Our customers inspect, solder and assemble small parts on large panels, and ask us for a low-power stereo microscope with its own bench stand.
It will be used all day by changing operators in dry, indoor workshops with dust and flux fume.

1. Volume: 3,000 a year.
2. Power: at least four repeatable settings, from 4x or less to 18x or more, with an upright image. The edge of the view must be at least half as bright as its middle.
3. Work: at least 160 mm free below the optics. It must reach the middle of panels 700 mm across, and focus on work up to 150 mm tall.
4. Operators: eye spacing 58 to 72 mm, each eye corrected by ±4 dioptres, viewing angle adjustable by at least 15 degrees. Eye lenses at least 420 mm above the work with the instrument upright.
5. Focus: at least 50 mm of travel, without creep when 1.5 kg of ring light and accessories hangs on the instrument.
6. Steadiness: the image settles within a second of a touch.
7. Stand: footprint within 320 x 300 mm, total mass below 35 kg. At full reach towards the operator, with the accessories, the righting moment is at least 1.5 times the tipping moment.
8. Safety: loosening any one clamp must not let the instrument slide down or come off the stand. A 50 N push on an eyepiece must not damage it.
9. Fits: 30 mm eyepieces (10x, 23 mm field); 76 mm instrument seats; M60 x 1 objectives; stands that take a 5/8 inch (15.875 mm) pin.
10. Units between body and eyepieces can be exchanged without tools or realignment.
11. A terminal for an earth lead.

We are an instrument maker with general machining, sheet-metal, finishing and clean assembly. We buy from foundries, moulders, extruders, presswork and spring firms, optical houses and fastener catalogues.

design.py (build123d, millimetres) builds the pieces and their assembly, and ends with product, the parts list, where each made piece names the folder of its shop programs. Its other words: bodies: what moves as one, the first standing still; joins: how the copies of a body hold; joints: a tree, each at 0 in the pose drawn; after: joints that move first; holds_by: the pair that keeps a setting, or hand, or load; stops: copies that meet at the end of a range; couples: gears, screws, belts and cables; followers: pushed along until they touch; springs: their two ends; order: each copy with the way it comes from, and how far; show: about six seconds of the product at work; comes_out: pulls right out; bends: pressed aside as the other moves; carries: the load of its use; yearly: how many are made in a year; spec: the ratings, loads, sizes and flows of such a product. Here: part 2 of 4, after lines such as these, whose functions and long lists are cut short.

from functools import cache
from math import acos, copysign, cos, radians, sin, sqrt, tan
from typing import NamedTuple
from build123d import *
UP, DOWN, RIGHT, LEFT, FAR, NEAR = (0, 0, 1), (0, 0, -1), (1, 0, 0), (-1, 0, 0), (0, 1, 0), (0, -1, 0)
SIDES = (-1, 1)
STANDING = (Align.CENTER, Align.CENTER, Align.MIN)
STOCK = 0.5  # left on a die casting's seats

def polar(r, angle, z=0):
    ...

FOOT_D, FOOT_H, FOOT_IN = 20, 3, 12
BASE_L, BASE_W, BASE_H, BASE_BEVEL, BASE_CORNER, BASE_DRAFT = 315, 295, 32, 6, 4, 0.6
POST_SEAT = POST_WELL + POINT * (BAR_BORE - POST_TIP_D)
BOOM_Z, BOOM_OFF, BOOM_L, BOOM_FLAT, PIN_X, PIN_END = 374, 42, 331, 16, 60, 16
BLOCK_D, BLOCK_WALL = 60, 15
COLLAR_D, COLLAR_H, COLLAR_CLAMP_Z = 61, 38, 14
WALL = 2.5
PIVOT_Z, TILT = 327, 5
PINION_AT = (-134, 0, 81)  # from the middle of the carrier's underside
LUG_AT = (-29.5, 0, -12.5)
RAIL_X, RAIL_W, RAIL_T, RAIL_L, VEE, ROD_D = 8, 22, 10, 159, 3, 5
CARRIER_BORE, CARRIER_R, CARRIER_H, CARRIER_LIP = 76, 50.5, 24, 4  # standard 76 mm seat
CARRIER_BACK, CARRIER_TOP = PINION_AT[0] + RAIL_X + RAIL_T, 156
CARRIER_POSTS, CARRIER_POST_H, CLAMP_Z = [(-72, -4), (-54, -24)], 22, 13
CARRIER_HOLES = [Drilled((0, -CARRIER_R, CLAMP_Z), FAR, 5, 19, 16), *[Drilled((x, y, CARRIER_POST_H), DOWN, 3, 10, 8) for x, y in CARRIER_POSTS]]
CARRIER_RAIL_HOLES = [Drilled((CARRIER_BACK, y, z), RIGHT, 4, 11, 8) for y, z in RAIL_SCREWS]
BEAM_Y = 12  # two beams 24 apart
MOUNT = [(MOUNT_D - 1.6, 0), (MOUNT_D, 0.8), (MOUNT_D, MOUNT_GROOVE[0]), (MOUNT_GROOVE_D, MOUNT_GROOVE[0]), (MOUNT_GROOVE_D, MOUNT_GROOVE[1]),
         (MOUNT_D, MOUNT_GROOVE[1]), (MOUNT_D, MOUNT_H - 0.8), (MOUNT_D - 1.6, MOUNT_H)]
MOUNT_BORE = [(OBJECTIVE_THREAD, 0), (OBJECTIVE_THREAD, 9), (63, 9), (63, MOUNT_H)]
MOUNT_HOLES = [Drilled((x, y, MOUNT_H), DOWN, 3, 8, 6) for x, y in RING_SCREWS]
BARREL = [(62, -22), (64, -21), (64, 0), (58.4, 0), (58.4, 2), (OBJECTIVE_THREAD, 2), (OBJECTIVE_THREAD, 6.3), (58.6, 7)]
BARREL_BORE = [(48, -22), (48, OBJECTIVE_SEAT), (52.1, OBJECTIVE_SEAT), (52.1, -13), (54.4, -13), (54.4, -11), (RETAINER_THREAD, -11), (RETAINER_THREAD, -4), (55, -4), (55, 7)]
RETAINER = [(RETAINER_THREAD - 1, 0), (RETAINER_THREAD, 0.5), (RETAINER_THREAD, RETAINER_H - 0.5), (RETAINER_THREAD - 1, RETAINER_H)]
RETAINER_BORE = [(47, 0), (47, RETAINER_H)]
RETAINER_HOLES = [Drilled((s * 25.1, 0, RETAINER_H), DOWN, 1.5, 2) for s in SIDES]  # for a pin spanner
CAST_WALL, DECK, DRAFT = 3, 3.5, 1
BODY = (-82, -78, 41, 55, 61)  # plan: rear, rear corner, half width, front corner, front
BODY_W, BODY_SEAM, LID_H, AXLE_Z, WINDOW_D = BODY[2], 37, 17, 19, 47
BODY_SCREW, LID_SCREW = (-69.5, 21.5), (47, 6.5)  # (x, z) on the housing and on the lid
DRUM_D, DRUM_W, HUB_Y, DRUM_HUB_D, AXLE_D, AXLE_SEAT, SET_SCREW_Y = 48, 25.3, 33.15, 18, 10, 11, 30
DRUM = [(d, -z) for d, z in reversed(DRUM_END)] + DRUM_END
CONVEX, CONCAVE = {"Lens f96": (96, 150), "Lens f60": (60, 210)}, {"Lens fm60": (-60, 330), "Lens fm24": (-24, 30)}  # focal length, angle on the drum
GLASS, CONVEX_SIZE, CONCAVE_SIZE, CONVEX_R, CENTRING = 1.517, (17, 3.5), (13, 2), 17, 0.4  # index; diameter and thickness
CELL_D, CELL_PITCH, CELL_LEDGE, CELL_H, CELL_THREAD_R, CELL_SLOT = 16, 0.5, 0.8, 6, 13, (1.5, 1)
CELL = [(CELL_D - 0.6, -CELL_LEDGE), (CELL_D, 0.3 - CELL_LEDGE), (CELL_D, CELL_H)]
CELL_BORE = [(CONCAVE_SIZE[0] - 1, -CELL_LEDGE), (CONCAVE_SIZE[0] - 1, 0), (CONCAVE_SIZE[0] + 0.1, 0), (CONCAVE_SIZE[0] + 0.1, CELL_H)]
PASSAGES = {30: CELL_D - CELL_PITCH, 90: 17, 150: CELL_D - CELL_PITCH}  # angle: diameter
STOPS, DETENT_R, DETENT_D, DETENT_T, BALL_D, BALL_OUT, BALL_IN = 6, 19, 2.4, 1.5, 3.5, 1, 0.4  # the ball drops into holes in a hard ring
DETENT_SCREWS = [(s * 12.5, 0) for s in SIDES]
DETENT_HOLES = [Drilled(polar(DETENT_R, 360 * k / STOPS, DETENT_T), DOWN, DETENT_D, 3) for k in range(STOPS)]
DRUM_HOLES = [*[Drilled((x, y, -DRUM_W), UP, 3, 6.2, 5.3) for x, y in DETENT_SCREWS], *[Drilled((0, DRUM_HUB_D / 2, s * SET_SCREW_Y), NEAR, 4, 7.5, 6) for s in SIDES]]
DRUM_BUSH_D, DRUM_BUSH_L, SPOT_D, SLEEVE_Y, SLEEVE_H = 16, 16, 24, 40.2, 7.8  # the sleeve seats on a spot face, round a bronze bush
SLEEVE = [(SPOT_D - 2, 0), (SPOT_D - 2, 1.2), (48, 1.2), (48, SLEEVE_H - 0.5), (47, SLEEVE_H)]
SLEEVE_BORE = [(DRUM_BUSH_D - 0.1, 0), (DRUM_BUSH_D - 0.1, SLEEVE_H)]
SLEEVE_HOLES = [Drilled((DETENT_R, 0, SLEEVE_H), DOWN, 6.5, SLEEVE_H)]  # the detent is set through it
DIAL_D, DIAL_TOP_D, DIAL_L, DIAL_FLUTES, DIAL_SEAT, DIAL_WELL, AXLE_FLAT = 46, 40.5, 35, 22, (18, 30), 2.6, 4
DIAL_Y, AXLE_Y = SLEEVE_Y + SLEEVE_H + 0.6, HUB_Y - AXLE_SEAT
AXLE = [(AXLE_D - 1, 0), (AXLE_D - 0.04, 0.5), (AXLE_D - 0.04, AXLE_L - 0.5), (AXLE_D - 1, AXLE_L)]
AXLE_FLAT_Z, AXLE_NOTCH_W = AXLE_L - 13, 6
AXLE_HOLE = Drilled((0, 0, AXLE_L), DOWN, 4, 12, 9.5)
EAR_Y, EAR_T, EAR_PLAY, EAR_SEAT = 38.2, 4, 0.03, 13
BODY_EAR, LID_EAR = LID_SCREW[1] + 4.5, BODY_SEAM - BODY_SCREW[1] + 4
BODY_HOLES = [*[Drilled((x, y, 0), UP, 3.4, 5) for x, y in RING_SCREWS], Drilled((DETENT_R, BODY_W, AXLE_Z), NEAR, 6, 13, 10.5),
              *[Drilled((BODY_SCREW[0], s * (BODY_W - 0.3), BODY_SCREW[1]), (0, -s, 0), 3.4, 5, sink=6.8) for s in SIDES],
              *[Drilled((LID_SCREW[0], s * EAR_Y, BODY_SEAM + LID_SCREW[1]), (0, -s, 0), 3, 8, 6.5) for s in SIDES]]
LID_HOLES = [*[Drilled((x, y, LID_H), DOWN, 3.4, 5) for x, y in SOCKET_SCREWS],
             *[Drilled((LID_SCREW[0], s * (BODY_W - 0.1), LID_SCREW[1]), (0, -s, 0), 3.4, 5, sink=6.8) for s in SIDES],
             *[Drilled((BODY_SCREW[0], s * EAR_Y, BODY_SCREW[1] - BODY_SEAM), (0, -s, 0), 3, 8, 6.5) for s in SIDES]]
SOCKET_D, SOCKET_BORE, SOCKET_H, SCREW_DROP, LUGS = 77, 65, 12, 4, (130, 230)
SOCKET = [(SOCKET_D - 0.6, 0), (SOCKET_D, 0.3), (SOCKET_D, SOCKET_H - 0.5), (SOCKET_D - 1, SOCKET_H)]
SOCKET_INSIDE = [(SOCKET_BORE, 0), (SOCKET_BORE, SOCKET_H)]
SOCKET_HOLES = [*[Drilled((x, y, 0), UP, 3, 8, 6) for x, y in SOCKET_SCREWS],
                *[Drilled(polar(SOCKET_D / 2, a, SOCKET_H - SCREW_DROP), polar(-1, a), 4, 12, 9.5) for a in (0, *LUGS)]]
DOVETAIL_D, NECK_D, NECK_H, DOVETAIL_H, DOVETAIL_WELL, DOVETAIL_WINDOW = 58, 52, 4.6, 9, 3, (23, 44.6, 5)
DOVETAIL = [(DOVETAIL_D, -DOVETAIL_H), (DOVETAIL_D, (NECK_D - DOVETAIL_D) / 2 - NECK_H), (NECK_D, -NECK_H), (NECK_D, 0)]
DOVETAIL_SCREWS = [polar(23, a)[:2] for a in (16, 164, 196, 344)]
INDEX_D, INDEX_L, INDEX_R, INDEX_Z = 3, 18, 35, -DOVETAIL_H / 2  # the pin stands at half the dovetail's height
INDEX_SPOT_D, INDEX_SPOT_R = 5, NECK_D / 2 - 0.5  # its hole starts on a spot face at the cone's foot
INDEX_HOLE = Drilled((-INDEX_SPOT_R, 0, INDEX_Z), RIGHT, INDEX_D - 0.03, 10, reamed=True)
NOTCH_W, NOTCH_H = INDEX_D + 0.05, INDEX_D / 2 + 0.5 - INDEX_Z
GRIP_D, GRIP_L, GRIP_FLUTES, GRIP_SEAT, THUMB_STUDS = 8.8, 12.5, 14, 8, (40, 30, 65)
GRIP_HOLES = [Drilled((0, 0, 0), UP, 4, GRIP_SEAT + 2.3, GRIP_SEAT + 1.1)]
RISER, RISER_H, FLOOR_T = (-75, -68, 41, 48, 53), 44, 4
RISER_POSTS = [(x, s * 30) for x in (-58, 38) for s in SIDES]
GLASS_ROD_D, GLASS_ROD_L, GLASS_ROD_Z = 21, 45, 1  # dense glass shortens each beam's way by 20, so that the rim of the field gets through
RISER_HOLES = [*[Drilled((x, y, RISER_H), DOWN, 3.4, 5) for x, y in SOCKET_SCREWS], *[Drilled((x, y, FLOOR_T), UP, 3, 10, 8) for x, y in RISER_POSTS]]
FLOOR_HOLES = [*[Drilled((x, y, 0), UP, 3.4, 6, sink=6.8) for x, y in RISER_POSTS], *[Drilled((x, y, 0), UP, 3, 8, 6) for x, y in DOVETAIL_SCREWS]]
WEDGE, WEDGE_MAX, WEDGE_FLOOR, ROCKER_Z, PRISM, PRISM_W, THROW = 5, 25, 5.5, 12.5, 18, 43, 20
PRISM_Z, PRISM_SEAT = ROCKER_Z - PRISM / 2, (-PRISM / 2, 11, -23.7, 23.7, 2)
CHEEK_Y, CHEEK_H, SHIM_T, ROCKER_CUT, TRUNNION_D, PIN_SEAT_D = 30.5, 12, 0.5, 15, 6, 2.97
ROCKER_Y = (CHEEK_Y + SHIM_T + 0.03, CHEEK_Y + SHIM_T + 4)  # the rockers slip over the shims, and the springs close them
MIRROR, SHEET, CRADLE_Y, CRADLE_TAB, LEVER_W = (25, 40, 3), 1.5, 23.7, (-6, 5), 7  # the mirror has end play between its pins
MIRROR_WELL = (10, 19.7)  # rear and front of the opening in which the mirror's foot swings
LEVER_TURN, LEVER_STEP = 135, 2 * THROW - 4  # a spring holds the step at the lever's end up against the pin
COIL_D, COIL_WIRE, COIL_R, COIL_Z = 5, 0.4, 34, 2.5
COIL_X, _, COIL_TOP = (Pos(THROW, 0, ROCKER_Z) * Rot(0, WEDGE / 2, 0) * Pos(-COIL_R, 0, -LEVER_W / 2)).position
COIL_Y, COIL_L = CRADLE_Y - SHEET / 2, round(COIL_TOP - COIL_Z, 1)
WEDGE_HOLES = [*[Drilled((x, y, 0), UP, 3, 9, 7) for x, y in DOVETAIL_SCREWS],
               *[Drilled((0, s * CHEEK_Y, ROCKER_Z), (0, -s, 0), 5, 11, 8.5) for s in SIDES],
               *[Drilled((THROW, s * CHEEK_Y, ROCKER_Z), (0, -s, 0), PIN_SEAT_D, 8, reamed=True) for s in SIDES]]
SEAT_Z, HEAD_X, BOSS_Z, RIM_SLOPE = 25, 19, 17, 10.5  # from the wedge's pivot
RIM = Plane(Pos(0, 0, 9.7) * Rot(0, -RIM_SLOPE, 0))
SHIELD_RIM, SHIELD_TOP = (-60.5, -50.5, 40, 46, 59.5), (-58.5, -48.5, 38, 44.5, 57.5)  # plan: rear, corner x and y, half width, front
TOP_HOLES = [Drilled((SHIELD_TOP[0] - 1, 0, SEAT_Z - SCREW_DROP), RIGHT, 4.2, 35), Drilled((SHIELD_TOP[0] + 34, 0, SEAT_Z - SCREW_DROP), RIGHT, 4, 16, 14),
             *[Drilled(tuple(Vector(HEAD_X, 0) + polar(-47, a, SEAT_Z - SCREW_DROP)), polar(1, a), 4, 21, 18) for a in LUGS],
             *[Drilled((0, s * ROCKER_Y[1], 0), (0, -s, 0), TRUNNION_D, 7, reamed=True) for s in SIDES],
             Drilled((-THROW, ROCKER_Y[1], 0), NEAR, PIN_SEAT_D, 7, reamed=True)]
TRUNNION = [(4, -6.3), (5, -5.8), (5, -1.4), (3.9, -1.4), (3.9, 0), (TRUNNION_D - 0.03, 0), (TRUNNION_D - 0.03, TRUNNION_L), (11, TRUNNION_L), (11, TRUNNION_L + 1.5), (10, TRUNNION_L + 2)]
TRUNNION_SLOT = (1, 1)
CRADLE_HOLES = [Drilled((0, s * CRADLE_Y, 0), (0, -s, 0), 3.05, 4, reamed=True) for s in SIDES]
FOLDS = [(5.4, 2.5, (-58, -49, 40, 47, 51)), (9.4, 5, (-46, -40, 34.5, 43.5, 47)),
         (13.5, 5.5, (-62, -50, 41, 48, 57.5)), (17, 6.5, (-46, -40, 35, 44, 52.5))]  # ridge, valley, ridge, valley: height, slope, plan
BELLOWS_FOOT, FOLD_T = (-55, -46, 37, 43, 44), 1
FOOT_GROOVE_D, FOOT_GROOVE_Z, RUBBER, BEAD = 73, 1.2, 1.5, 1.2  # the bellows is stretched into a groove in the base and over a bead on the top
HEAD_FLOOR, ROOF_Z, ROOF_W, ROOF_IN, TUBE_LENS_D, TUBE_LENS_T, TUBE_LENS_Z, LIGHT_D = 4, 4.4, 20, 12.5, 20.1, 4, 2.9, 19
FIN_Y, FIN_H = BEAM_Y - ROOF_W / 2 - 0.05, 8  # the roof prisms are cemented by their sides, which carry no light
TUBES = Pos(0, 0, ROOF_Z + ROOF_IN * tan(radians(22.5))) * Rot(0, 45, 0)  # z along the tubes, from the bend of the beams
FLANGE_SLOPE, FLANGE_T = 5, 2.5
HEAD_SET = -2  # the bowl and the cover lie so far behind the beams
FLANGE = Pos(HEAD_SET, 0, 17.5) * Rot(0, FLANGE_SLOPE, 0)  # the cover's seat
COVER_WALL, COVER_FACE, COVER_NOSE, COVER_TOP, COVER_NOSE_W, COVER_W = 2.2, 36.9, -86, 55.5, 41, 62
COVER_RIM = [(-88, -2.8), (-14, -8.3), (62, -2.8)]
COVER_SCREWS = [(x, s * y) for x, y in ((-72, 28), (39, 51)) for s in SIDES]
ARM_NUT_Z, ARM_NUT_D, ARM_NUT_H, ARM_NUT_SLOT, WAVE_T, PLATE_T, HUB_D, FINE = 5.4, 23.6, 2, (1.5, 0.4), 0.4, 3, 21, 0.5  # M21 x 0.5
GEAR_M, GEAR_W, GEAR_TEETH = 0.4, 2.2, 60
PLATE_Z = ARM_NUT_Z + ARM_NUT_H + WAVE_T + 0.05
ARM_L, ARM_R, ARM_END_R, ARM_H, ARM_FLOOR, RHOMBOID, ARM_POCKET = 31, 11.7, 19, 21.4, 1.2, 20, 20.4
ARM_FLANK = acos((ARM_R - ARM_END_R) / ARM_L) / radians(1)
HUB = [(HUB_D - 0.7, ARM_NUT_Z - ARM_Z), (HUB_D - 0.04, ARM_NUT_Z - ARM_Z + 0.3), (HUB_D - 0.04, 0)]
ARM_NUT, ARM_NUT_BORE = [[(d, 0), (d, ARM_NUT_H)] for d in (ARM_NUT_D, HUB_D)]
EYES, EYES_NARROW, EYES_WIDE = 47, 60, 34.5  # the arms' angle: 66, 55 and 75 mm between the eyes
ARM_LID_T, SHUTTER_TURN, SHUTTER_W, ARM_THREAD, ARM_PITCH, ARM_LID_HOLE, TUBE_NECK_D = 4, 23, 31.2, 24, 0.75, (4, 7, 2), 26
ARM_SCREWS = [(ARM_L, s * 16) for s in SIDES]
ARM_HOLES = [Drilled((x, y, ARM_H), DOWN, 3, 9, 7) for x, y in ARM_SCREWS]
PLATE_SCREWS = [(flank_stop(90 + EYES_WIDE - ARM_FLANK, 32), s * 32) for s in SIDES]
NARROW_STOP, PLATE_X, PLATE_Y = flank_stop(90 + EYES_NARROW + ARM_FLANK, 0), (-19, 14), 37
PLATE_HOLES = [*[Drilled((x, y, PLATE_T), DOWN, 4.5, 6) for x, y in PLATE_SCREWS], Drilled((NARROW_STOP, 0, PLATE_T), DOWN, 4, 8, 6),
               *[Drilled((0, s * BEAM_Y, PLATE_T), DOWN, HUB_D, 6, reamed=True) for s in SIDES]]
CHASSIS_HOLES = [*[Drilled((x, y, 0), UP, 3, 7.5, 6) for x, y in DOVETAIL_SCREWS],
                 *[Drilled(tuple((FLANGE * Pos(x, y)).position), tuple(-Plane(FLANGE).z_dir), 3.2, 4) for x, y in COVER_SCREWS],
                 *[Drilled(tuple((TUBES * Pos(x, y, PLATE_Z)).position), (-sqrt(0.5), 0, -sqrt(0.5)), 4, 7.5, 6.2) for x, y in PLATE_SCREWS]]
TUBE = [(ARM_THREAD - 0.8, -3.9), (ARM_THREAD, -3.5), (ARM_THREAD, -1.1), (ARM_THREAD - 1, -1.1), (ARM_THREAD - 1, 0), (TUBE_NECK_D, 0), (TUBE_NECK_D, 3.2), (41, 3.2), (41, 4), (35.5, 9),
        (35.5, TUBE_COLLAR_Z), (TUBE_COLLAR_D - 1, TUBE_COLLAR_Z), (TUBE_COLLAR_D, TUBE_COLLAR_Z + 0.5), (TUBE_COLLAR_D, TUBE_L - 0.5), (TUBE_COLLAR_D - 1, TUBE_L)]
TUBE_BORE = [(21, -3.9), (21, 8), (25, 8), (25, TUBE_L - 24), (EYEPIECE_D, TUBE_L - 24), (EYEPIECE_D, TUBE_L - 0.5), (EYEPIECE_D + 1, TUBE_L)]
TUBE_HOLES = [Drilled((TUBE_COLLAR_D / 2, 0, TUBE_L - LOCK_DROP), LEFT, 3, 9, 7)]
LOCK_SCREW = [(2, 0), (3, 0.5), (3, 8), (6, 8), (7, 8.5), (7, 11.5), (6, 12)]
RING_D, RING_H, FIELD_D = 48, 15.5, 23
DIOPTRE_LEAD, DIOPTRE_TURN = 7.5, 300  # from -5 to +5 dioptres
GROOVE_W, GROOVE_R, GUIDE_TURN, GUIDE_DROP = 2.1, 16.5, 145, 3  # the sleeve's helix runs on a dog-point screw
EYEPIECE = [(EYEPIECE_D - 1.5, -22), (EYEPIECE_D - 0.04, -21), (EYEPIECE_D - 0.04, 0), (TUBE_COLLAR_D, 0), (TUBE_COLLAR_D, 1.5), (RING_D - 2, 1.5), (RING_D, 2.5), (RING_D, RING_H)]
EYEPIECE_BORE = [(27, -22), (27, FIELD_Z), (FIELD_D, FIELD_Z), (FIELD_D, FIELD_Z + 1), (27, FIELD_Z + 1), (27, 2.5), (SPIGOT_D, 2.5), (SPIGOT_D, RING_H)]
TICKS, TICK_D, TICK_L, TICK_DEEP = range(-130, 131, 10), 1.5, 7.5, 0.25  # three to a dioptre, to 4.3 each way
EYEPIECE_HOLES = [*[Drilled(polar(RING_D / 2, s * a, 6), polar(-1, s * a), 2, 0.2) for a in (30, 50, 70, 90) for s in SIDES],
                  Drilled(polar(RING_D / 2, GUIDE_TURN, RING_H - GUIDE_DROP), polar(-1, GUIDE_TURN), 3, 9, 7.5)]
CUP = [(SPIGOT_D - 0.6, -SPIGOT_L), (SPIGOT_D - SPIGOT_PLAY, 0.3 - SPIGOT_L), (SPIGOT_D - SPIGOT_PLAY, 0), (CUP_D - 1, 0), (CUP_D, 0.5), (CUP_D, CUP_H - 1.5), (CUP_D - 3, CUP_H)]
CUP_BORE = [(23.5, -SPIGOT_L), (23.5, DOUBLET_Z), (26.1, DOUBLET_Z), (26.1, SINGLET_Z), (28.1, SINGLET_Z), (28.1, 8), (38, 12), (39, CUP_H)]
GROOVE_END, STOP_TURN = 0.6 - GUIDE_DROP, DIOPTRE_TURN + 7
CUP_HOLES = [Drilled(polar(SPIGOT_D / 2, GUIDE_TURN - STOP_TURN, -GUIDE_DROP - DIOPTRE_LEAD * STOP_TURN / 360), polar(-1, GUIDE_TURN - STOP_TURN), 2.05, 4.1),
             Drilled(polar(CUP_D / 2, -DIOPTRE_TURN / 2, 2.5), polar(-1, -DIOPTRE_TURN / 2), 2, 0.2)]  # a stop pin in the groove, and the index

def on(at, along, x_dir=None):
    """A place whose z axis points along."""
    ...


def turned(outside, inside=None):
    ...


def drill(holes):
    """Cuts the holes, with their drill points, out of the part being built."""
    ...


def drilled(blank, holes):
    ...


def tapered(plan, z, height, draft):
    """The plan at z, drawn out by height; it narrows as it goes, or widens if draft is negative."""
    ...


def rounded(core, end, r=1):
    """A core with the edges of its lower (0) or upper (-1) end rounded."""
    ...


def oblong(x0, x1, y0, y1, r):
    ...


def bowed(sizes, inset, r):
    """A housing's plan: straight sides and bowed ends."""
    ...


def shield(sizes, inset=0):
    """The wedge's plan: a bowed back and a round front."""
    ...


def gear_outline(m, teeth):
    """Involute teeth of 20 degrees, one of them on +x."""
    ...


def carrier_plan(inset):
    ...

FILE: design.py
def cast_carrier():
    back = CARRIER_BACK - STOCK
    with BuildPart() as carrier:
        with BuildSketch(Plane.XZ):
            with BuildLine():
                Polyline((-113, CARRIER_TOP), (back, CARRIER_TOP), (back, 0), (60, 0), (60, CARRIER_H), (-71, CARRIER_H))
                RadiusArc((-71, CARRIER_H), (-100, 52), 29)
                Line((-100, 52), (-102, 107))
                ThreePointArc((-102, 107), (-105.5, 134), (-113, CARRIER_TOP))
            make_face()
        extrude(amount=60, both=True)
        add(tapered(carrier_plan(0), 0, RAIL_L, 0.6), mode=Mode.INTERSECT)
        with BuildSketch(mode=Mode.PRIVATE) as trough:
            add(carrier_plan(6.5))
            add(oblong(CARRIER_BACK + 6.4, -32, -60, 60, 1), mode=Mode.INTERSECT)
            Circle(CARRIER_BORE / 2 + 6, mode=Mode.SUBTRACT)
            fillet(trough.vertices(), 2)
        add(rounded(tapered(trough.sketch, 4.5, RAIL_L - 4, -0.8), 0), mode=Mode.SUBTRACT)
        with Locations(*CARRIER_POSTS):
            Cone(4, 3.3, CARRIER_POST_H, align=STANDING)
        seat = CARRIER_BORE - 2 * STOCK
        add(turned([(67.6, 0), (68, CARRIER_LIP + STOCK), (seat - 1, CARRIER_LIP + STOCK), (seat, CARRIER_H)]), mode=Mode.SUBTRACT)
        with BuildSketch(mode=Mode.PRIVATE) as groove:  # cored out under the ring
            SlotArc(Edge.make_circle(44, start_angle=-123, end_angle=123), 5.6)
        add(rounded(tapered(groove.sketch, 0, CARRIER_H - 4, 2.2), -1), mode=Mode.SUBTRACT)
    return carrier.part


def make_carrier():
    with BuildPart() as carrier:
        add(cast_carrier())
        split(bisect_by=Plane.YZ.offset(CARRIER_BACK))
        with Locations((0, 0, CARRIER_LIP)):
            Cylinder(CARRIER_BORE / 2, CARRIER_H, align=STANDING, mode=Mode.SUBTRACT)
        drill(CARRIER_HOLES + CARRIER_RAIL_HOLES)
    return carrier.part


# ---- Objective and changer
def make_mount_ring():
    return drilled(turned(MOUNT, MOUNT_BORE), MOUNT_HOLES)


def make_objective_barrel():
    return turned(BARREL, BARREL_BORE)


def make_retainer():
    return drilled(turned(RETAINER, RETAINER_BORE), RETAINER_HOLES)


def lid_ears(x, z, rib, ear):
    """Two ears that stand ear beyond the seam at z, on ribs that reach rib the other way."""
    end = 1 if x > 0 else -1
    for s in SIDES:
        add(tapered(oblong(x - 4.2, x + 4.2, s * (EAR_Y - EAR_T), s * (EAR_Y + STOCK), 1), z, ear, DRAFT))
        plan = oblong(x - end * 4.4, x + end * 20, s * (EAR_Y - EAR_T - 0.2), s * BODY_W, 1) & bowed(BODY, 2, 2)
        add(tapered(plan, z, rib, -DRAFT))


def mill_lap(z, up, ear_x, seat_x, depth):
    """Faces the ears that stand toward up, and seats in the walls for the other half's ears."""
    for s in SIDES:
        with Locations(on((ear_x, s * (EAR_Y - EAR_PLAY + 2), z), up, RIGHT)):
            Box(EAR_SEAT, 4, LID_EAR, align=STANDING, mode=Mode.SUBTRACT)
        seat = oblong(seat_x - EAR_SEAT / 2, seat_x + EAR_SEAT / 2, s * (EAR_Y - 6), s * EAR_Y, 2.5)
        extrude(Pos(0, 0, z) * seat, depth + 0.5, dir=-Vector(up), mode=Mode.SUBTRACT)


def body_side(lift):
    """The housing from the side: its underside rises toward the back."""
    with BuildPart() as side:
        with BuildSketch(Plane.XZ):
            Polygon((-90, 17.5 + lift), (-39, lift), (70, lift), (70, BODY_SEAM), (-90, BODY_SEAM), align=None)
        extrude(amount=50, both=True)
    return side.part


def cast_changer_housing():
    with BuildPart() as body:
        add(tapered(bowed(BODY, 0, 4), BODY_SEAM, -BODY_SEAM - 1, DRAFT) & body_side(-STOCK))
        room = (tapered(bowed(BODY, CAST_WALL, 2), BODY_SEAM, -BODY_SEAM, DRAFT) & body_side(DECK)).solid()
        add(room.fillet(1, [e for e in room.edges() if e.bounding_box().max.Z < BODY_SEAM - 1]), mode=Mode.SUBTRACT)
        for s in SIDES:  # bearing pads
            add(tapered(oblong(-12, DETENT_R + 6, s * (HUB_Y + 1), s * (BODY_W - 1.5), 2), DECK - 1, AXLE_Z + 10, 1))
        lid_ears(LID_SCREW[0], BODY_SEAM, DECK - 1 - BODY_SEAM, BODY_EAR)
        add(tapered(oblong(-19.5, 19.5, -28.5, 28.5, 4), DECK, -DECK - STOCK, 3), mode=Mode.SUBTRACT)  # the drum dips through
    return body.part


def make_changer_housing():
    with BuildPart() as body:
        add(cast_changer_housing())
        split(bisect_by=Plane.XY)
        with Locations((0, 0, AXLE_Z)):
            Cylinder(DRUM_BUSH_D / 2, 100, rotation=(90, 0, 0), mode=Mode.SUBTRACT)
        with Locations(*[on((0, s * SLEEVE_Y, AXLE_Z), (0, s, 0)) for s in SIDES]):
            Cylinder(SPOT_D / 2, 2, align=STANDING, mode=Mode.SUBTRACT)
        mill_lap(BODY_SEAM, UP, LID_SCREW[0], BODY_SCREW[0], LID_EAR)
        drill(BODY_HOLES)
    return body.part


def hood(sizes, height, edge):
    """A die-cast cap, open below, with a window for the beams and stock on its top."""
    with BuildPart() as cap:
        add(tapered(bowed(sizes, 0, 4), 0, height + STOCK, DRAFT))
        fillet(cap.edges().group_by(Axis.Z)[-1], edge)
        add(rounded(tapered(bowed(sizes, CAST_WALL, 2), 0, height - DECK, DRAFT), -1), mode=Mode.SUBTRACT)
        with Locations((0, 0, height - DECK)):
            Cone(WINDOW_D / 2 + 0.3, WINDOW_D / 2, DECK + STOCK, align=STANDING, mode=Mode.SUBTRACT)
    return cap.part


def cast_changer_lid():
    with BuildPart() as lid:
        add(hood(BODY, LID_H, 3))
        lid_ears(BODY_SCREW[0], 0, LID_H - DECK + 1, -LID_EAR)
    return lid.part


def make_changer_lid():
    with BuildPart() as lid:
        add(cast_changer_lid())
        split(bisect_by=Plane.XY.offset(LID_H), keep=Keep.BOTTOM)
        mill_lap(0, DOWN, BODY_SCREW[0], LID_SCREW[0], BODY_EAR)
        drill(LID_HOLES)
    return lid.part


def make_drum():
    with BuildPart() as drum:
        add(turned(DRUM))
        for s in SIDES:
            with Locations(on((0, 0, s * HUB_Y), (0, 0, -s))):
                Cylinder(AXLE_D / 2, AXLE_SEAT, align=STANDING, mode=Mode.SUBTRACT)
            for angle, d in PASSAGES.items():
                with Locations(on((0, 0, s * BEAM_Y), polar(1, angle))):
                    Cylinder(d / 2, DRUM_D + 2, mode=Mode.SUBTRACT)
            with Locations(*[on(polar(CONVEX_R, a, s * BEAM_Y), polar(1, a)) for f, a in CONVEX.values()]):
                Cylinder((CONVEX_SIZE[0] + CENTRING) / 2, DRUM_D / 2, align=STANDING, mode=Mode.SUBTRACT)
            with Locations(*[on(polar(CELL_THREAD_R, a, s * BEAM_Y), polar(1, a)) for f, a in CONCAVE.values()]):
                Cylinder(CELL_D / 2, DRUM_D / 2, align=STANDING, mode=Mode.SUBTRACT)
        drill(DRUM_HOLES)
    return drum.part


def make_lens_cell():
    with BuildPart() as cell:
        add(turned(CELL, CELL_BORE))
        with Locations((0, 0, CELL_H - CELL_SLOT[1])):
            Box(CELL_D + 2, CELL_SLOT[0], 2, align=STANDING, mode=Mode.SUBTRACT)
    return cell.part


def detent_plan():
    with BuildSketch() as plan:
        Circle(DRUM_D / 2 - 1)
        Circle(DRUM_HUB_D / 2 + 0.2, mode=Mode.SUBTRACT)
        with Locations(*DETENT_SCREWS):
            Circle(1.7, mode=Mode.SUBTRACT)
    return plan.sketch


def make_detent_ring():
    with BuildPart() as ring:
        extrude(detent_plan(), DETENT_T, dir=UP)
        drill(DETENT_HOLES)
    return ring.part


def make_drum_axle():
    with BuildPart() as axle:
        add(turned(AXLE))
        with Locations((AXLE_FLAT, 0, AXLE_FLAT_Z)):
            Box(5, 12, 20, align=(Align.MIN, Align.CENTER, Align.MIN), mode=Mode.SUBTRACT)
        with Locations((AXLE_FLAT, 0, SET_SCREW_Y - AXLE_Y)):
            Box(5, 12, AXLE_NOTCH_W, align=(Align.MIN, Align.CENTER, Align.CENTER), mode=Mode.SUBTRACT)
        drill([AXLE_HOLE])
    return axle.part

def make_bearing_sleeve():
    return drilled(turned(SLEEVE, SLEEVE_BORE), SLEEVE_HOLES)

def make_changer_knob():
    lean = (DIAL_D - DIAL_TOP_D) / 2 / DIAL_L
    with BuildPart() as dial:
        Cone(DIAL_D / 2, DIAL_TOP_D / 2, DIAL_L, align=STANDING)
        with PolarLocations(DIAL_D / 2 - 4 * lean + 1.1, DIAL_FLUTES):
            with Locations(on((0, 0, 4), (-lean, 0, 1))):
                Cylinder(2, DIAL_L, align=STANDING, mode=Mode.SUBTRACT)
        add(rounded(turned([(DIAL_D - 2 * WALL - 0.6, 0), (DIAL_TOP_D - 2 * WALL - 0.2, DIAL_L - WALL)]), -1, 0.5), mode=Mode.SUBTRACT)
        with Locations((0, 0, DIAL_SEAT[0])):  # hub with a flat
            Cone(7.1, 7.4, DIAL_L - WALL - DIAL_SEAT[0], align=STANDING)
        with BuildSketch(mode=Mode.PRIVATE) as seat:
            Circle(AXLE_D / 2 + 0.14)
            split(bisect_by=Plane.YZ.offset(AXLE_FLAT + 0.14), keep=Keep.BOTTOM)
        add(tapered(seat.sketch, DIAL_SEAT[0], DIAL_SEAT[1] - DIAL_SEAT[0], 0.6), mode=Mode.SUBTRACT)
        with Locations((0, 0, DIAL_L)):
            CounterBoreHole(2.15, 4.25, DIAL_WELL)
    return dial.part


# ---- Couplings and riser
def make_socket_ring():
    with BuildPart() as ring:
        add(turned(SOCKET, SOCKET_INSIDE))
        with Locations((-SOCKET_D / 2, 0, SOCKET_H - NOTCH_H)):
            Box(SOCKET_D / 2, NOTCH_W, NOTCH_H, align=STANDING, mode=Mode.SUBTRACT)
        drill(SOCKET_HOLES)
    return ring.part


def make_dovetail():
    with BuildPart() as dovetail:
        add(turned(DOVETAIL))
        with BuildSketch():
            RectangleRounded(*DOVETAIL_WINDOW)
        extrude(amount=-DOVETAIL_H, mode=Mode.SUBTRACT)
        with BuildSketch(Plane(INDEX_HOLE.at, z_dir=LEFT)):
            Circle(INDEX_SPOT_D / 2)
        extrude(amount=DOVETAIL_D / 2 - INDEX_SPOT_R, mode=Mode.SUBTRACT)
        drill([INDEX_HOLE])
        with Locations(*[on((x, y, -DOVETAIL_H), DOWN) for x, y in DOVETAIL_SCREWS]):
            CounterBoreHole(1.7, 3, DOVETAIL_WELL)
    return dovetail.part


def moulded_thumb_cap():
    with BuildPart() as cap:
        Cone(GRIP_D / 2, GRIP_D / 2 - 0.2, GRIP_L, align=STANDING)
        fillet(cap.edges().sort_by(Axis.Z)[-1], 1)
        with PolarLocations(GRIP_D / 2 + 0.2, GRIP_FLUTES):
            with Locations(Pos(0, 0, 1.5) * Rot(0, -1, 0)):
                Cylinder(0.6, GRIP_L, align=STANDING, mode=Mode.SUBTRACT)
        Cone(1.6, 1.4, GRIP_SEAT + 2, align=STANDING, mode=Mode.SUBTRACT)
    return cap.part


def make_thumb_cap():
    return drilled(moulded_thumb_cap(), GRIP_HOLES)


def cast_riser():
    with BuildPart() as riser:
        add(hood(RISER, RISER_H, 1.8))
        with Locations(*[(x, y, FLOOR_T) for x, y in RISER_POSTS]):
            Cone(3, 3.7, RISER_H - DECK - FLOOR_T, align=STANDING)
    return riser.part


def make_riser():
    with BuildPart() as riser:
        add(cast_riser())
        split(bisect_by=Plane.XY.offset(RISER_H), keep=Keep.BOTTOM)
        drill(RISER_HOLES)
    return riser.part


def floor_plan():
    with BuildSketch() as plan:
        add(bowed(RISER, CAST_WALL + 0.6, 2))
        with Locations((0, -BEAM_Y), (0, BEAM_Y)):
            Circle(GLASS_ROD_D / 2 - 0.5, mode=Mode.SUBTRACT)
    return plan.sketch


def make_riser_floor():
    with BuildPart() as floor:
        extrude(floor_plan(), FLOOR_T, dir=UP)
        with Locations(*[(0, s * BEAM_Y, GLASS_ROD_Z) for s in SIDES]):
            Cylinder(GLASS_ROD_D / 2 + 0.1, FLOOR_T, align=STANDING, mode=Mode.SUBTRACT)
        drill(FLOOR_HOLES)
    return floor.part


# ---- Wedge
def cast_wedge_base():
    with BuildPart() as base:
        Cylinder(SOCKET_D / 2, 2 * WEDGE_FLOOR)
        with BuildSketch(mode=Mode.PRIVATE) as window:
            add(oblong(-8.3, 14, -20, 20, 3))
            add(oblong(*MIRROR_WELL, -24, 24, 2))
            fillet([v for v in window.vertices() if abs(v.X - MIRROR_WELL[0]) < 0.1 and abs(v.Y) < 21], 1)
        add(tapered(window.sketch, WEDGE_FLOOR, -WEDGE_FLOOR - STOCK, 2), mode=Mode.SUBTRACT)
        for s in SIDES:
            add(tapered(oblong(-7, THROW + 4.5, s * 24.2, s * (CHEEK_Y + 0.65), 1.5), WEDGE_FLOOR, CHEEK_H, 1.5))
        add(turned([(SOCKET_D, -STOCK), (SOCKET_D - 1, WEDGE_FLOOR + CHEEK_H)]), mode=Mode.INTERSECT)
    return base.part


def make_wedge_base():
    with BuildPart() as base:
        add(cast_wedge_base())
        split(bisect_by=Plane.XY)
        with Locations(*[(8, s * (CHEEK_Y + 3), WEDGE_FLOOR) for s in SIDES]):
            Box(40, 6, 20, align=STANDING, mode=Mode.SUBTRACT)
        extrude(Pos(0, 0, PRISM_Z) * oblong(*PRISM_SEAT), PRISM, dir=UP, mode=Mode.SUBTRACT)
        with Locations((COIL_X, COIL_Y, COIL_Z)):
            Cylinder(COIL_D / 2 + 0.15, WEDGE_FLOOR, align=STANDING, mode=Mode.SUBTRACT)
        add(turned(*[[(d, FOOT_GROOVE_Z), (d, FOOT_GROOVE_Z + RUBBER)] for d in (SOCKET_D + 1, FOOT_GROOVE_D)]), mode=Mode.SUBTRACT)
        drill(WEDGE_HOLES)
    return base.part


def toe(x, angle):
    """The point of a rocker that meets the base at that angle."""
    return x, (x * sin(radians(angle)) + WEDGE_FLOOR - ROCKER_Z) / cos(radians(angle))


def rim(inset, rise=0):
    return RIM * Pos(0, 0, rise) * shield(SHIELD_RIM, inset)


def top_skirt():
    """The wedge top's outside, with the bead for the bellows."""
    with BuildPart() as skirt:
        loft([rim(0), Pos(0, 0, SEAT_Z + STOCK) * shield(SHIELD_TOP)], ruled=True)
        loft([rim(-BEAD), rim(0.4 - BEAD, RUBBER)], ruled=True)
    return skirt.part


def cast_wedge_top():
    deck = SEAT_Z - CAST_WALL
    with BuildPart() as top:
        add(top_skirt())
        room = loft([rim(CAST_WALL), Pos(0, 0, deck) * shield(SHIELD_TOP, CAST_WALL - 0.6)], ruled=True, mode=Mode.PRIVATE)
        add(rounded(room, -1), mode=Mode.SUBTRACT)
        for angle, reach in ((180, HEAD_X - SHIELD_TOP[0] - 1), *[(a + 180, 39) for a in LUGS]):  # ribs for the three screws
            add(Pos(HEAD_X, 0) * Rot(0, 0, angle) * tapered(oblong(SOCKET_BORE / 2 + 1, reach, -4, 4, 0.6), deck + 1, BOSS_Z + 0.2 - deck - 1, 3))
        with Locations((HEAD_X, 0, BOSS_Z)):
            Cone(SOCKET_BORE / 2 + 3.7, SOCKET_BORE / 2 + 4, deck - BOSS_Z, align=STANDING)
        split(bisect_by=RIM)
        with BuildPart(mode=Mode.PRIVATE) as rocker:
            with BuildSketch(Plane.XZ):
                Polygon((-24, deck + 1), (-23.5, -3), toe(-17, WEDGE), toe(-13, WEDGE), (2, -6.4), toe(9, WEDGE_MAX), toe(14, WEDGE_MAX), (15, deck + 1), align=None)
            extrude(amount=10, both=True)
            add(tapered(oblong(-30, 30, -3, 3, 1), deck + 1, -33, 1.1), mode=Mode.INTERSECT)
        with Locations(*[(0, s * sum(ROCKER_Y) / 2) for s in SIDES]):
            add(rocker.part)
        with Locations((HEAD_X, 0, -10)):
            Cone(SOCKET_BORE / 2 + 1, SOCKET_BORE / 2, SEAT_Z + STOCK + 10, align=STANDING, mode=Mode.SUBTRACT)
    return top.part


def make_wedge_top():
    with BuildPart() as top:
        add(cast_wedge_top())
        split(bisect_by=Plane.XY.offset(SEAT_Z), keep=Keep.BOTTOM)
        with BuildSketch(Plane.XY.offset(SEAT_Z)), Locations((HEAD_X + INDEX_R - 3, 0)):
            SlotCenterToCenter(6, NOTCH_W)
        extrude(amount=-NOTCH_H, mode=Mode.SUBTRACT)
        with Locations(*[(-5, s * y, ROCKER_CUT) for s in SIDES for y in (ROCKER_Y[0] - 1, ROCKER_Y[1] + 1)]):
            Box(42, 2, 30, align=(Align.CENTER, Align.CENTER, Align.MAX), mode=Mode.SUBTRACT)
        drill(TOP_HOLES)
    return top.part


def make_trunnion_screw():
    with BuildPart() as screw:
        add(turned(TRUNNION))
        with Locations((0, 0, TRUNNION[-1][1] - TRUNNION_SLOT[1])):
            Box(15, TRUNNION_SLOT[0], 2, align=STANDING, mode=Mode.SUBTRACT)
    return screw.part


def cradle_cheek(lever):
    """A folded-up cheek, from the end of its bend; the far one carries the lever."""
    foot = SHEET - MIRROR[2]
    with BuildSketch() as cheek:
        Polygon((CRADLE_TAB[0], foot), (CRADLE_TAB[1], foot), (CRADLE_TAB[1], 1.5), (2.5, 4), (CRADLE_TAB[0], 4), align=None)
        if lever:
            with Locations(Rot(0, 0, LEVER_TURN)):
                with Locations((THROW + 2, 0)):
                    SlotCenterToCenter(2 * THROW - 2, LEVER_W)
                with Locations((COIL_R, LEVER_W / 2)):  # a tongue in the spring
                    Rectangle(3, 5)
                with Locations((LEVER_STEP, 1.5)):
                    RectangleRounded(12, LEVER_W, 1, align=(Align.MIN, Align.MAX), mode=Mode.SUBTRACT)
    return cheek.sketch


def make_mirror_cradle():
    flat, foot = CRADLE_Y - 2 * SHEET, SHEET - MIRROR[2]
    with BuildPart() as cradle:
        with Locations((0, 0, -MIRROR[2] - SHEET)):
            Box(MIRROR[0], MIRROR[1], SHEET, align=STANDING)
            with Locations((sum(CRADLE_TAB) / 2, 0)):
                Box(CRADLE_TAB[1] - CRADLE_TAB[0], 2 * flat, SHEET, align=STANDING)
        for s in SIDES:
            with BuildSketch(Plane.YZ.offset(CRADLE_TAB[0])):
                with Locations((s * flat, foot)):
                    Circle(2 * SHEET)
                    Circle(SHEET, mode=Mode.SUBTRACT)
                with Locations((s * (flat + SHEET), foot - SHEET)):
                    Rectangle(2 * SHEET, 2 * SHEET, mode=Mode.INTERSECT)
            extrude(amount=CRADLE_TAB[1] - CRADLE_TAB[0], dir=RIGHT)
            extrude(Plane.XZ.offset(-s * CRADLE_Y) * cradle_cheek(s > 0), SHEET, dir=(0, -s, 0))
        drill(CRADLE_HOLES)
    return cradle.part


def make_mirror_spring():
    return make_washer(COIL_D - 2 * COIL_WIRE, COIL_D, COIL_L)


def fold(row, rise=0, inset=0):
    height, slope, plan = row
    return Pos(0, 0, height + rise) * Rot(0, -slope, 0) * shield(plan, inset)


def on_top(shape):
    return Pos(0, 0, ROCKER_Z) * Rot(0, WEDGE, 0) * shape


def bellows_outside():
    rows = [Pos(0, 0, FOOT_GROOVE_Z) * shield(BELLOWS_FOOT)]
    for k, row in enumerate(FOLDS):
        rows += [fold(row)] if k % 2 else [fold(row, -FOLD_T), fold(row, FOLD_T)]
    with BuildPart() as outside:
        loft(rows + [on_top(rim(*row)) for row in ((-BEAD - 1.1, -0.8), (-BEAD - 1.1, RUBBER), (-1, RUBBER + 1.2))], ruled=True)
    return outside.part


def bellows_room():
    rows = [fold(row, rise, 1.8) for k, row in enumerate(FOLDS) for rise in ((-FOLD_T, FOLD_T) if k % 2 else (0,))]
    with BuildPart() as room:
        loft([Pos(0, 0, FOOT_GROOVE_Z + RUBBER) * shield(BELLOWS_FOOT, 1), *rows, on_top(rim(CAST_WALL))], ruled=True)
        with Locations((0, 0, FOOT_GROOVE_Z)):
            Cylinder(FOOT_GROOVE_D / 2, RUBBER, align=STANDING)
        add(on_top(top_skirt()))
    return room.part


def make_bellows():
    with BuildPart() as bellows:
        add(bellows_outside())
        add(bellows_room(), mode=Mode.SUBTRACT)
    return bellows.part


# ---- Head
def cover_plan(rear, front, inset=0):
    with BuildSketch() as plan:
        with BuildLine():
            for s in SIDES:
                w = s * (COVER_W - inset)
                TangentArc((20, w), (rear, s * (COVER_NOSE_W - inset + (rear - COVER_NOSE) * 0.4)), tangent=(-1, 0))
                Line((20, w), (front, w))
            Line((front, inset - COVER_W), (front, COVER_W - inset))
            w = COVER_NOSE_W - inset + (rear - COVER_NOSE) * 0.4
            Line((rear, -w), (rear, w))
        make_face()
    return plan.sketch


def face_x(z, inset=0):
    """The cover's front, which is square to the tubes."""
    return (COVER_FACE - inset - z * sin(radians(50))) / cos(radians(50))


@cache
def cover_solid(inset):
    """The cover's outside, or with its wall as inset the room in it, drawn on below the rim."""
    nose, top, tip = COVER_NOSE + inset, COVER_TOP - 1.15 * inset, face_x(-1 - inset / 2, inset)
    with BuildPart() as solid:
        with BuildSketch(Plane.XZ):
            with BuildLine():
                Polyline((nose, -1 - inset / 2), (nose - 0.6, -12), (tip + 0.6, -12), (tip, -1 - inset / 2), (face_x(top, inset), top))
                ThreePointArc((face_x(top, inset), top), (-48.3 + 0.58 * inset, 35 - 0.81 * inset), (nose, -1 - inset / 2))
            make_face()
        extrude(amount=70, both=True)
        loft([Pos(0, 0, z) * cover_plan(COVER_NOSE - 4, 70, inset + z * tan(radians(3))) for z in (-13, 60)], ruled=True, mode=Mode.INTERSECT)
        if not inset:
            fillet([e for e in solid.edges() if e.bounding_box().max.Z > 10], 1.5)
    return solid.part


def under_cover():
    """All that lies below the cover's curved rim."""
    with BuildPart() as under:
        with BuildSketch(Plane.XZ):
            with BuildLine():
                ThreePointArc(*COVER_RIM)
                Polyline(COVER_RIM[2], (200, COVER_RIM[2][1]), (200, -100), (-200, -100), (-200, COVER_RIM[0][1]), COVER_RIM[0])
            make_face()
        extrude(amount=200, both=True)
    return under.part


def make_head_cover():
    middle = (EYES_NARROW + EYES_WIDE) / 2
    reach = ARM_L * (1 + cos(radians(EYES_NARROW - middle))) / 2
    face = FLANGE.inverse() * TUBES
    with BuildPart() as cover:
        add(cover_solid(0))
        add(cover_solid(COVER_WALL), mode=Mode.SUBTRACT)
        add(under_cover(), mode=Mode.SUBTRACT)
        for x, y in COVER_SCREWS:  # screw bosses
            add(Pos(x, y, 15) * Cone(3, 3.5, 30, mode=Mode.PRIVATE) & cover_solid(COVER_WALL / 2))
            add(Pos(x, y) * turned([(2.4, 0), (1.8, 30)]) & cover_solid(COVER_WALL), mode=Mode.SUBTRACT)
        for s in SIDES:  # the tubes swing in two slots
            with BuildSketch(mode=Mode.PRIVATE) as slot:
                with Locations(Pos(-0.9, s * BEAM_Y) * Rot(0, 0, s * (90 + middle)) * Pos(reach, 0)):
                    SlotCenterToCenter(2 * ARM_L * sin(radians(EYES_NARROW - middle)), TUBE_NECK_D + 3.2, rotation=90)
            outer = COVER_FACE - face.position.dot(Vector(cos(radians(50)), 0, sin(radians(50))))
            extrude(Pos(0, 0, 0.5) * face * Pos(0, 0, outer) * slot.sketch, 4, dir=DOWN, mode=Mode.SUBTRACT)
    return cover.part


def bowl_plan(inset):
    with BuildSketch() as plan:
        add(oblong(-23, 38 - inset, inset - 42, 42 - inset, 12 - inset))
        with Locations((-23, 0)):
            Circle(42 - inset)
            Rectangle(20, 84 - 2 * inset, align=(Align.MIN, Align.CENTER))
    return Pos(HEAD_SET, 0) * plan.sketch


def cast_head_chassis():
    with BuildPart() as chassis:
        add(tapered(bowl_plan(0), -STOCK, 30, -5))
        split(bisect_by=Plane(FLANGE), keep=Keep.BOTTOM)
        add(FLANGE * tapered(cover_plan(COVER_NOSE + 4.2, face_x(0, COVER_WALL + 0.3), COVER_WALL + 0.4), 0, -FLANGE_T, 9))
        add(rounded(tapered(bowl_plan(2.6), HEAD_FLOOR, 30, -5), 0), mode=Mode.SUBTRACT)
        add(tapered(oblong(-14, 12.5, -23.5, 23.5, 4), HEAD_FLOOR, ROOF_Z + STOCK - HEAD_FLOOR, 5))  # prism seat
        add(tapered(oblong(-13, 1, -FIN_Y - 0.8, FIN_Y + 0.8, 1), HEAD_FLOOR, ROOF_Z + FIN_H - HEAD_FLOOR, 1.5))
        with Locations(*[(0, s * BEAM_Y, -STOCK) for s in SIDES]):
            Cone(LIGHT_D / 2 - 0.8, LIGHT_D / 2 - 0.5, ROOF_Z + 2 * STOCK, align=STANDING, mode=Mode.SUBTRACT)
        with BuildPart(mode=Mode.PRIVATE) as pads:  # for the arm plate
            for x, y in PLATE_SCREWS:
                add(tapered(oblong(2, 19, y - 4.3, y + 4.3, 1), HEAD_FLOOR, 10, 2))
            split(bisect_by=Plane(TUBES).offset(PLATE_Z + STOCK), keep=Keep.BOTTOM)
        add(pads.part)
    return chassis.part

def make_head_chassis():
    with BuildPart() as chassis:
        add(cast_head_chassis())
        split(bisect_by=Plane.XY)
        for s in SIDES:
            with Locations((0, s * BEAM_Y, TUBE_LENS_Z)):
                Cylinder(TUBE_LENS_D / 2, ROOF_Z, align=(Align.CENTER, Align.CENTER, Align.MAX), mode=Mode.SUBTRACT)
                Cylinder(LIGHT_D / 2, ROOF_Z, mode=Mode.SUBTRACT)
            with Locations((0, s * (FIN_Y + 11), ROOF_Z)):
                Box(30, 22, FIN_H, align=STANDING, mode=Mode.SUBTRACT)
        with Locations(*[TUBES * Pos(PLATE_X[1] + 0.5, y, PLATE_Z) for x, y in PLATE_SCREWS]):
            Box(20, 10, 2, align=(Align.MAX, Align.CENTER, Align.MIN), mode=Mode.SUBTRACT)
        drill(CHASSIS_HOLES)
    return chassis.part


def plate_plan():
    return oblong(*PLATE_X, -PLATE_Y, PLATE_Y, 3)

def make_arm_plate():
    with BuildPart() as plate:
        extrude(plate_plan(), PLATE_T, dir=UP)
        drill(PLATE_HOLES)
    return plate.part


def arm_plan():
    small, large = [[Vector(x, 0) + polar(r, s * ARM_FLANK) for s in SIDES] for x, r in ((0, ARM_R), (ARM_L, ARM_END_R))]
    with BuildSketch() as plan:
        with BuildLine():
            Line(small[0], large[0])
            ThreePointArc(large[0], (ARM_L + ARM_END_R, 0), large[1])
            Line(large[1], small[1])
            ThreePointArc(small[1], (-ARM_R, 0), small[0])
        make_face()
    return plan.sketch


def make_prism_arm():
    with BuildPart() as arm:
        extrude(arm_plan(), ARM_H, dir=UP)
        add(turned(HUB))
        with BuildSketch(Plane.XY.offset(ARM_FLOOR)):
            with Locations((ARM_L / 2, 0)):
                SlotCenterToCenter(ARM_L, ARM_POCKET)
        extrude(amount=ARM_H, mode=Mode.SUBTRACT)
        Hole(LIGHT_D / 2)
        drill(ARM_HOLES)
    return arm.part


def arm_lid_plan():
    with BuildSketch() as plan:
        add(arm_plan())
        SlotArc(Edge.make_circle(ARM_L, start_angle=-SHUTTER_TURN, end_angle=SHUTTER_TURN), SHUTTER_W)
    return plan.sketch


def make_arm_lid():
    screw_d, well_d, well = ARM_LID_HOLE
    with BuildPart() as lid:
        extrude(arm_lid_plan(), ARM_LID_T, dir=UP)
        with Locations((ARM_L, 0)):
            Hole(ARM_THREAD / 2)
        with Locations(*[(x, y, ARM_LID_T) for x, y in ARM_SCREWS]):
            CounterBoreHole(screw_d / 2, well_d / 2, well)
    return lid.part


def make_arm_nut():
    with BuildPart() as nut:
        add(turned(ARM_NUT, ARM_NUT_BORE))
        Box(ARM_NUT_D + 2, *ARM_NUT_SLOT, align=STANDING, mode=Mode.SUBTRACT)
    return nut.part


def make_arm_gear():
    with BuildPart() as gear:
        extrude(gear_outline(GEAR_M, GEAR_TEETH), GEAR_W, dir=UP)
        Hole(HUB_D / 2)
    return gear.part


def make_eyepiece_tube():
    return drilled(turned(TUBE, TUBE_BORE), TUBE_HOLES)


def make_lock_screw():
    return turned(LOCK_SCREW)


def make_eyepiece_barrel():
    with BuildPart() as barrel:
        add(turned(EYEPIECE, EYEPIECE_BORE))
        with Locations(*[polar(RING_D / 2 + TICK_D / 2 - TICK_DEEP, a, RING_H - TICK_L) for a in TICKS]):
            Cylinder(TICK_D / 2, TICK_L, align=STANDING, mode=Mode.SUBTRACT)
        drill(EYEPIECE_HOLES)
    return barrel.part


def make_dioptre_sleeve():
    start, turn = GROOVE_END - DIOPTRE_LEAD, GUIDE_TURN + 360 * (GROOVE_END + GUIDE_DROP) / DIOPTRE_LEAD
    with BuildPart(mode=Mode.PRIVATE) as groove:
        with BuildSketch(Plane.XZ), Locations((GROOVE_R, 0)):
            Rectangle(2, GROOVE_W, align=(Align.MIN, Align.CENTER))
        sweep(path=Edge.make_helix(DIOPTRE_LEAD, DIOPTRE_LEAD, GROOVE_R), is_frenet=True)
    with BuildPart() as sleeve:
        add(turned(CUP, CUP_BORE))
        for z in (start, start - DIOPTRE_LEAD):
            add(Pos(0, 0, z) * Rot(0, 0, turn) * groove.part, mode=Mode.SUBTRACT)
        drill(CUP_HOLES)
    return sleeve.part


# ---- Bought parts
@cache
def make_screw(d, length, kind="cap"):
    """ISO 4762 cap, ISO 7380 button, ISO 10642 countersunk, ISO 4026 set or ISO 4028 dog-point screw."""
    head_d, dog_d = {3: 5.5, 4: 7, 5: 8.5, 8: 13, 10: 16}[d], {3: 2, 8: 5.5}.get(d)
    shank = [(dog_d, -length), (dog_d, d / 2 - length), (d, d - dog_d / 2 - length)] if kind == "dog" else [(d - 1, -length), (d, 0.5 - length)]
    head = {"cap": [(d, 0), (head_d, 0), (head_d, d)], "button": [(d, 0), (1.9 * d, 0), (1.8 * d, 0.2 * d), (d, 0.55 * d)],
            "countersunk": [(d, -0.62 * d), (2.24 * d, 0)]}.get(kind, [(d, 0)])
    with BuildPart() as screw:
        add(turned(shank + head))
        with BuildSketch(Plane.XY.offset(head[-1][1])):
            RegularPolygon(d * {"cap": 0.4, "set": 0.25, "dog": 0.25}.get(kind, 0.33), 6, major_radius=False)
        extrude(amount=-0.45 * d, mode=Mode.SUBTRACT)
    return screw.part


def make_slotted_screw():
    with BuildPart() as screw:
        add(turned([(3, -10), (4, -9.5), (4, 0), (8, 0), (8, 1.6), (6.4, 2.4)]))
        with Locations((0, 0, 2.4)):
            Box(10, 1.2, 2.2, rotation=(0, 0, 40), mode=Mode.SUBTRACT)
    return screw.part


def make_washer(bore, d, t):
    return turned([(d, 0), (d, t)], [(bore, 0), (bore, t)])


def make_disc_spring(d, bore, t, free):
    """Unloaded, and so drawn into what it presses."""
    return turned([(d, 0), (d, t)], [(bore, free - t), (bore, free)])


def disc_stack(disc, fitted, packs, nested=1, cup=0):
    """Places of disc springs in opposed packs, of which the first opens down, or up if cup is 1."""
    t, free = disc[2:]
    pack = free + (nested - 1) * t
    return [Pos(0, 0, fitted / 2 + (p - packs / 2) * pack + k * t + (p + cup) % 2 * free) * Rot(180 * (p + cup), 0, 0) for p in range(packs) for k in range(nested)]


def make_wave_washer():
    """Five waves; it is drawn 0.15 into each face that it presses."""
    rims = [Edge.make_spline([polar(d / 2, a, 0.025 + 0.175 * cos(radians(5 * a))) for a in range(0, 360, 6)], periodic=True) for d in (HUB_D + 0.2, ARM_NUT_D)]
    with BuildPart() as washer:
        extrude(Face.make_surface_from_curves(*rims), WAVE_T, dir=UP)
    return washer.part


def make_lock_nut():
    with BuildPart() as nut:
        with BuildSketch():
            RegularPolygon(6.5, 6, major_radius=False)
        extrude(amount=6.8)
        Cylinder(6.1, 9.2, align=STANDING)
        Hole(4)
    return nut.part


def make_dowel(d, length):
    return turned([(0.8 * d, 0), (d, 0.1 * d), (d, length - 0.1 * d), (0.8 * d, length)])


def make_lever_insert():
    with BuildPart() as insert:
        add(turned([(12.5, 0), (13.5, 0.5), (13.5, 4.5), (11.5, 4.5), (11.5, 14.9), (4.4, 14.9), (4.4, 20.8), (8.5, 20.8), (8.5, 24.7)], [(8.8, 0), (8, 0.4), (8, 13), (0, 13), (0, 24.7)]))
        with Locations((0, 0, 24.7)):
            Box(9, 1.3, 3.1, mode=Mode.SUBTRACT)
    return insert.part


def make_clamp_lever():
    with BuildPart() as lever:
        for x, z, w, h in ((0, 18.2, 11.5, 9.2), (19, 22.4, 10, 7.8), (41, 31.2, 11.8, 8.1), (63, 35.3, 12.6, 7.4)):
            with BuildSketch(Plane((x, 0, z), x_dir=FAR, z_dir=RIGHT)):
                Ellipse(w / 2, h / 2)
        loft()
        add(turned([(18.5, 4.5), (16.4, 24.5), (13.5, 26)]))
        add(turned([(11.7, 0), (11.7, 15.4), (4.6, 15.4), (4.6, 16.1), (8.8, 16.1), (8.8, 30)]), mode=Mode.SUBTRACT)
    return lever.part


def make_plunger_body():
    with BuildPart() as body:
        add(turned([(5, -14), (6, -13.5), (6, -0.5), (5, 0)]))
        add(turned([(3.6, -8.6), (3.6, -0.2), (3.4, -0.2), (3.52, 0)]), mode=Mode.SUBTRACT)
        with Locations((0, 0, -14)):
            Box(8, 1, 2.4, mode=Mode.SUBTRACT)
    return body.part


def make_plunger_ball():
    with BuildPart() as ball:
        with Locations((0, 0, BALL_OUT - BALL_D / 2)):
            Sphere(BALL_D / 2)
    return ball.part


def make_lens(d, edge, bulge, land=1):
    """Flat below; above, a rim and a face that bulges, or is hollow if bulge is negative. A doublet is one body"""
    with BuildPart() as lens:
        with BuildSketch(Plane.XZ):
            with BuildLine():
                Polyline((0, edge + bulge), (0, 0), (d / 2, 0), (d / 2, edge), (d / 2 - land, edge))
                TangentArc((0, edge + bulge), (d / 2 - land, edge), tangent=(1, 0))
            make_face()
        revolve(axis=Axis.Z)
    return lens.part


def make_drum_lens(focus):
    d, thickness = CONVEX_SIZE if focus > 0 else CONCAVE_SIZE
    r = (GLASS - 1) * abs(focus)
    bulge = copysign(r - sqrt(r ** 2 - (d / 2 - 0.5) ** 2), focus)
    return make_lens(d, thickness - bulge, bulge, 0.5)


def make_prism(corners, width):
    with BuildPart() as prism:
        with BuildSketch(Plane.XZ):
            Polygon(*corners, align=None)
        extrude(amount=width / 2, both=True)
    return prism.part


def make_rhomboid():
    """Its ends are ground round."""
    half = RHOMBOID / 2
    with BuildPart() as prism:
        add(make_prism([(-half, 0), (ARM_L - half, 0), (ARM_L + half, RHOMBOID), (half, RHOMBOID)], RHOMBOID))
        with BuildSketch(), Locations((ARM_L / 2, 0)):
            SlotCenterToCenter(ARM_L, RHOMBOID + 0.1)
        extrude(amount=RHOMBOID, mode=Mode.INTERSECT)
    return prism.part


def make_roof_prism():
    """Its ridge lies where the middle ray meets the plane that halves its angle."""
    apex, ridge = Pos(ROOF_IN, 0, 0), ROOF_IN / sin(radians(22.5))
    with BuildPart() as prism:
        add(apex * make_prism([(0, 0), polar(1.2 * ridge, 135)[:2], (-1.2 * ridge, 0)], ROOF_W))
        for s in SIDES:  # the roof
            back = apex * Rot(0, 22.5, 0) * Pos(-ridge, 0) * Rot(0, 0, s * 45)
            split(bisect_by=Plane(back * Rot(0, 90, 0)))
    return prism.part


# ---- Where the groups lie
BOOM_Y, COLLAR_Z = -BOOM_OFF, BOOM_Z - BLOCK_D / 2 - COLLAR_H
POST_Z = FOOT_H + BASE_H - POST_SEAT
AT_PIVOT = Pos(PIN_X, BOOM_Y, PIVOT_Z)
AT_DRIVE = AT_PIVOT * Rot(0, TILT, 0) * Pos(*LUG_AT).inverse()
AT_CARRIER = AT_DRIVE * Pos(*PINION_AT).inverse()
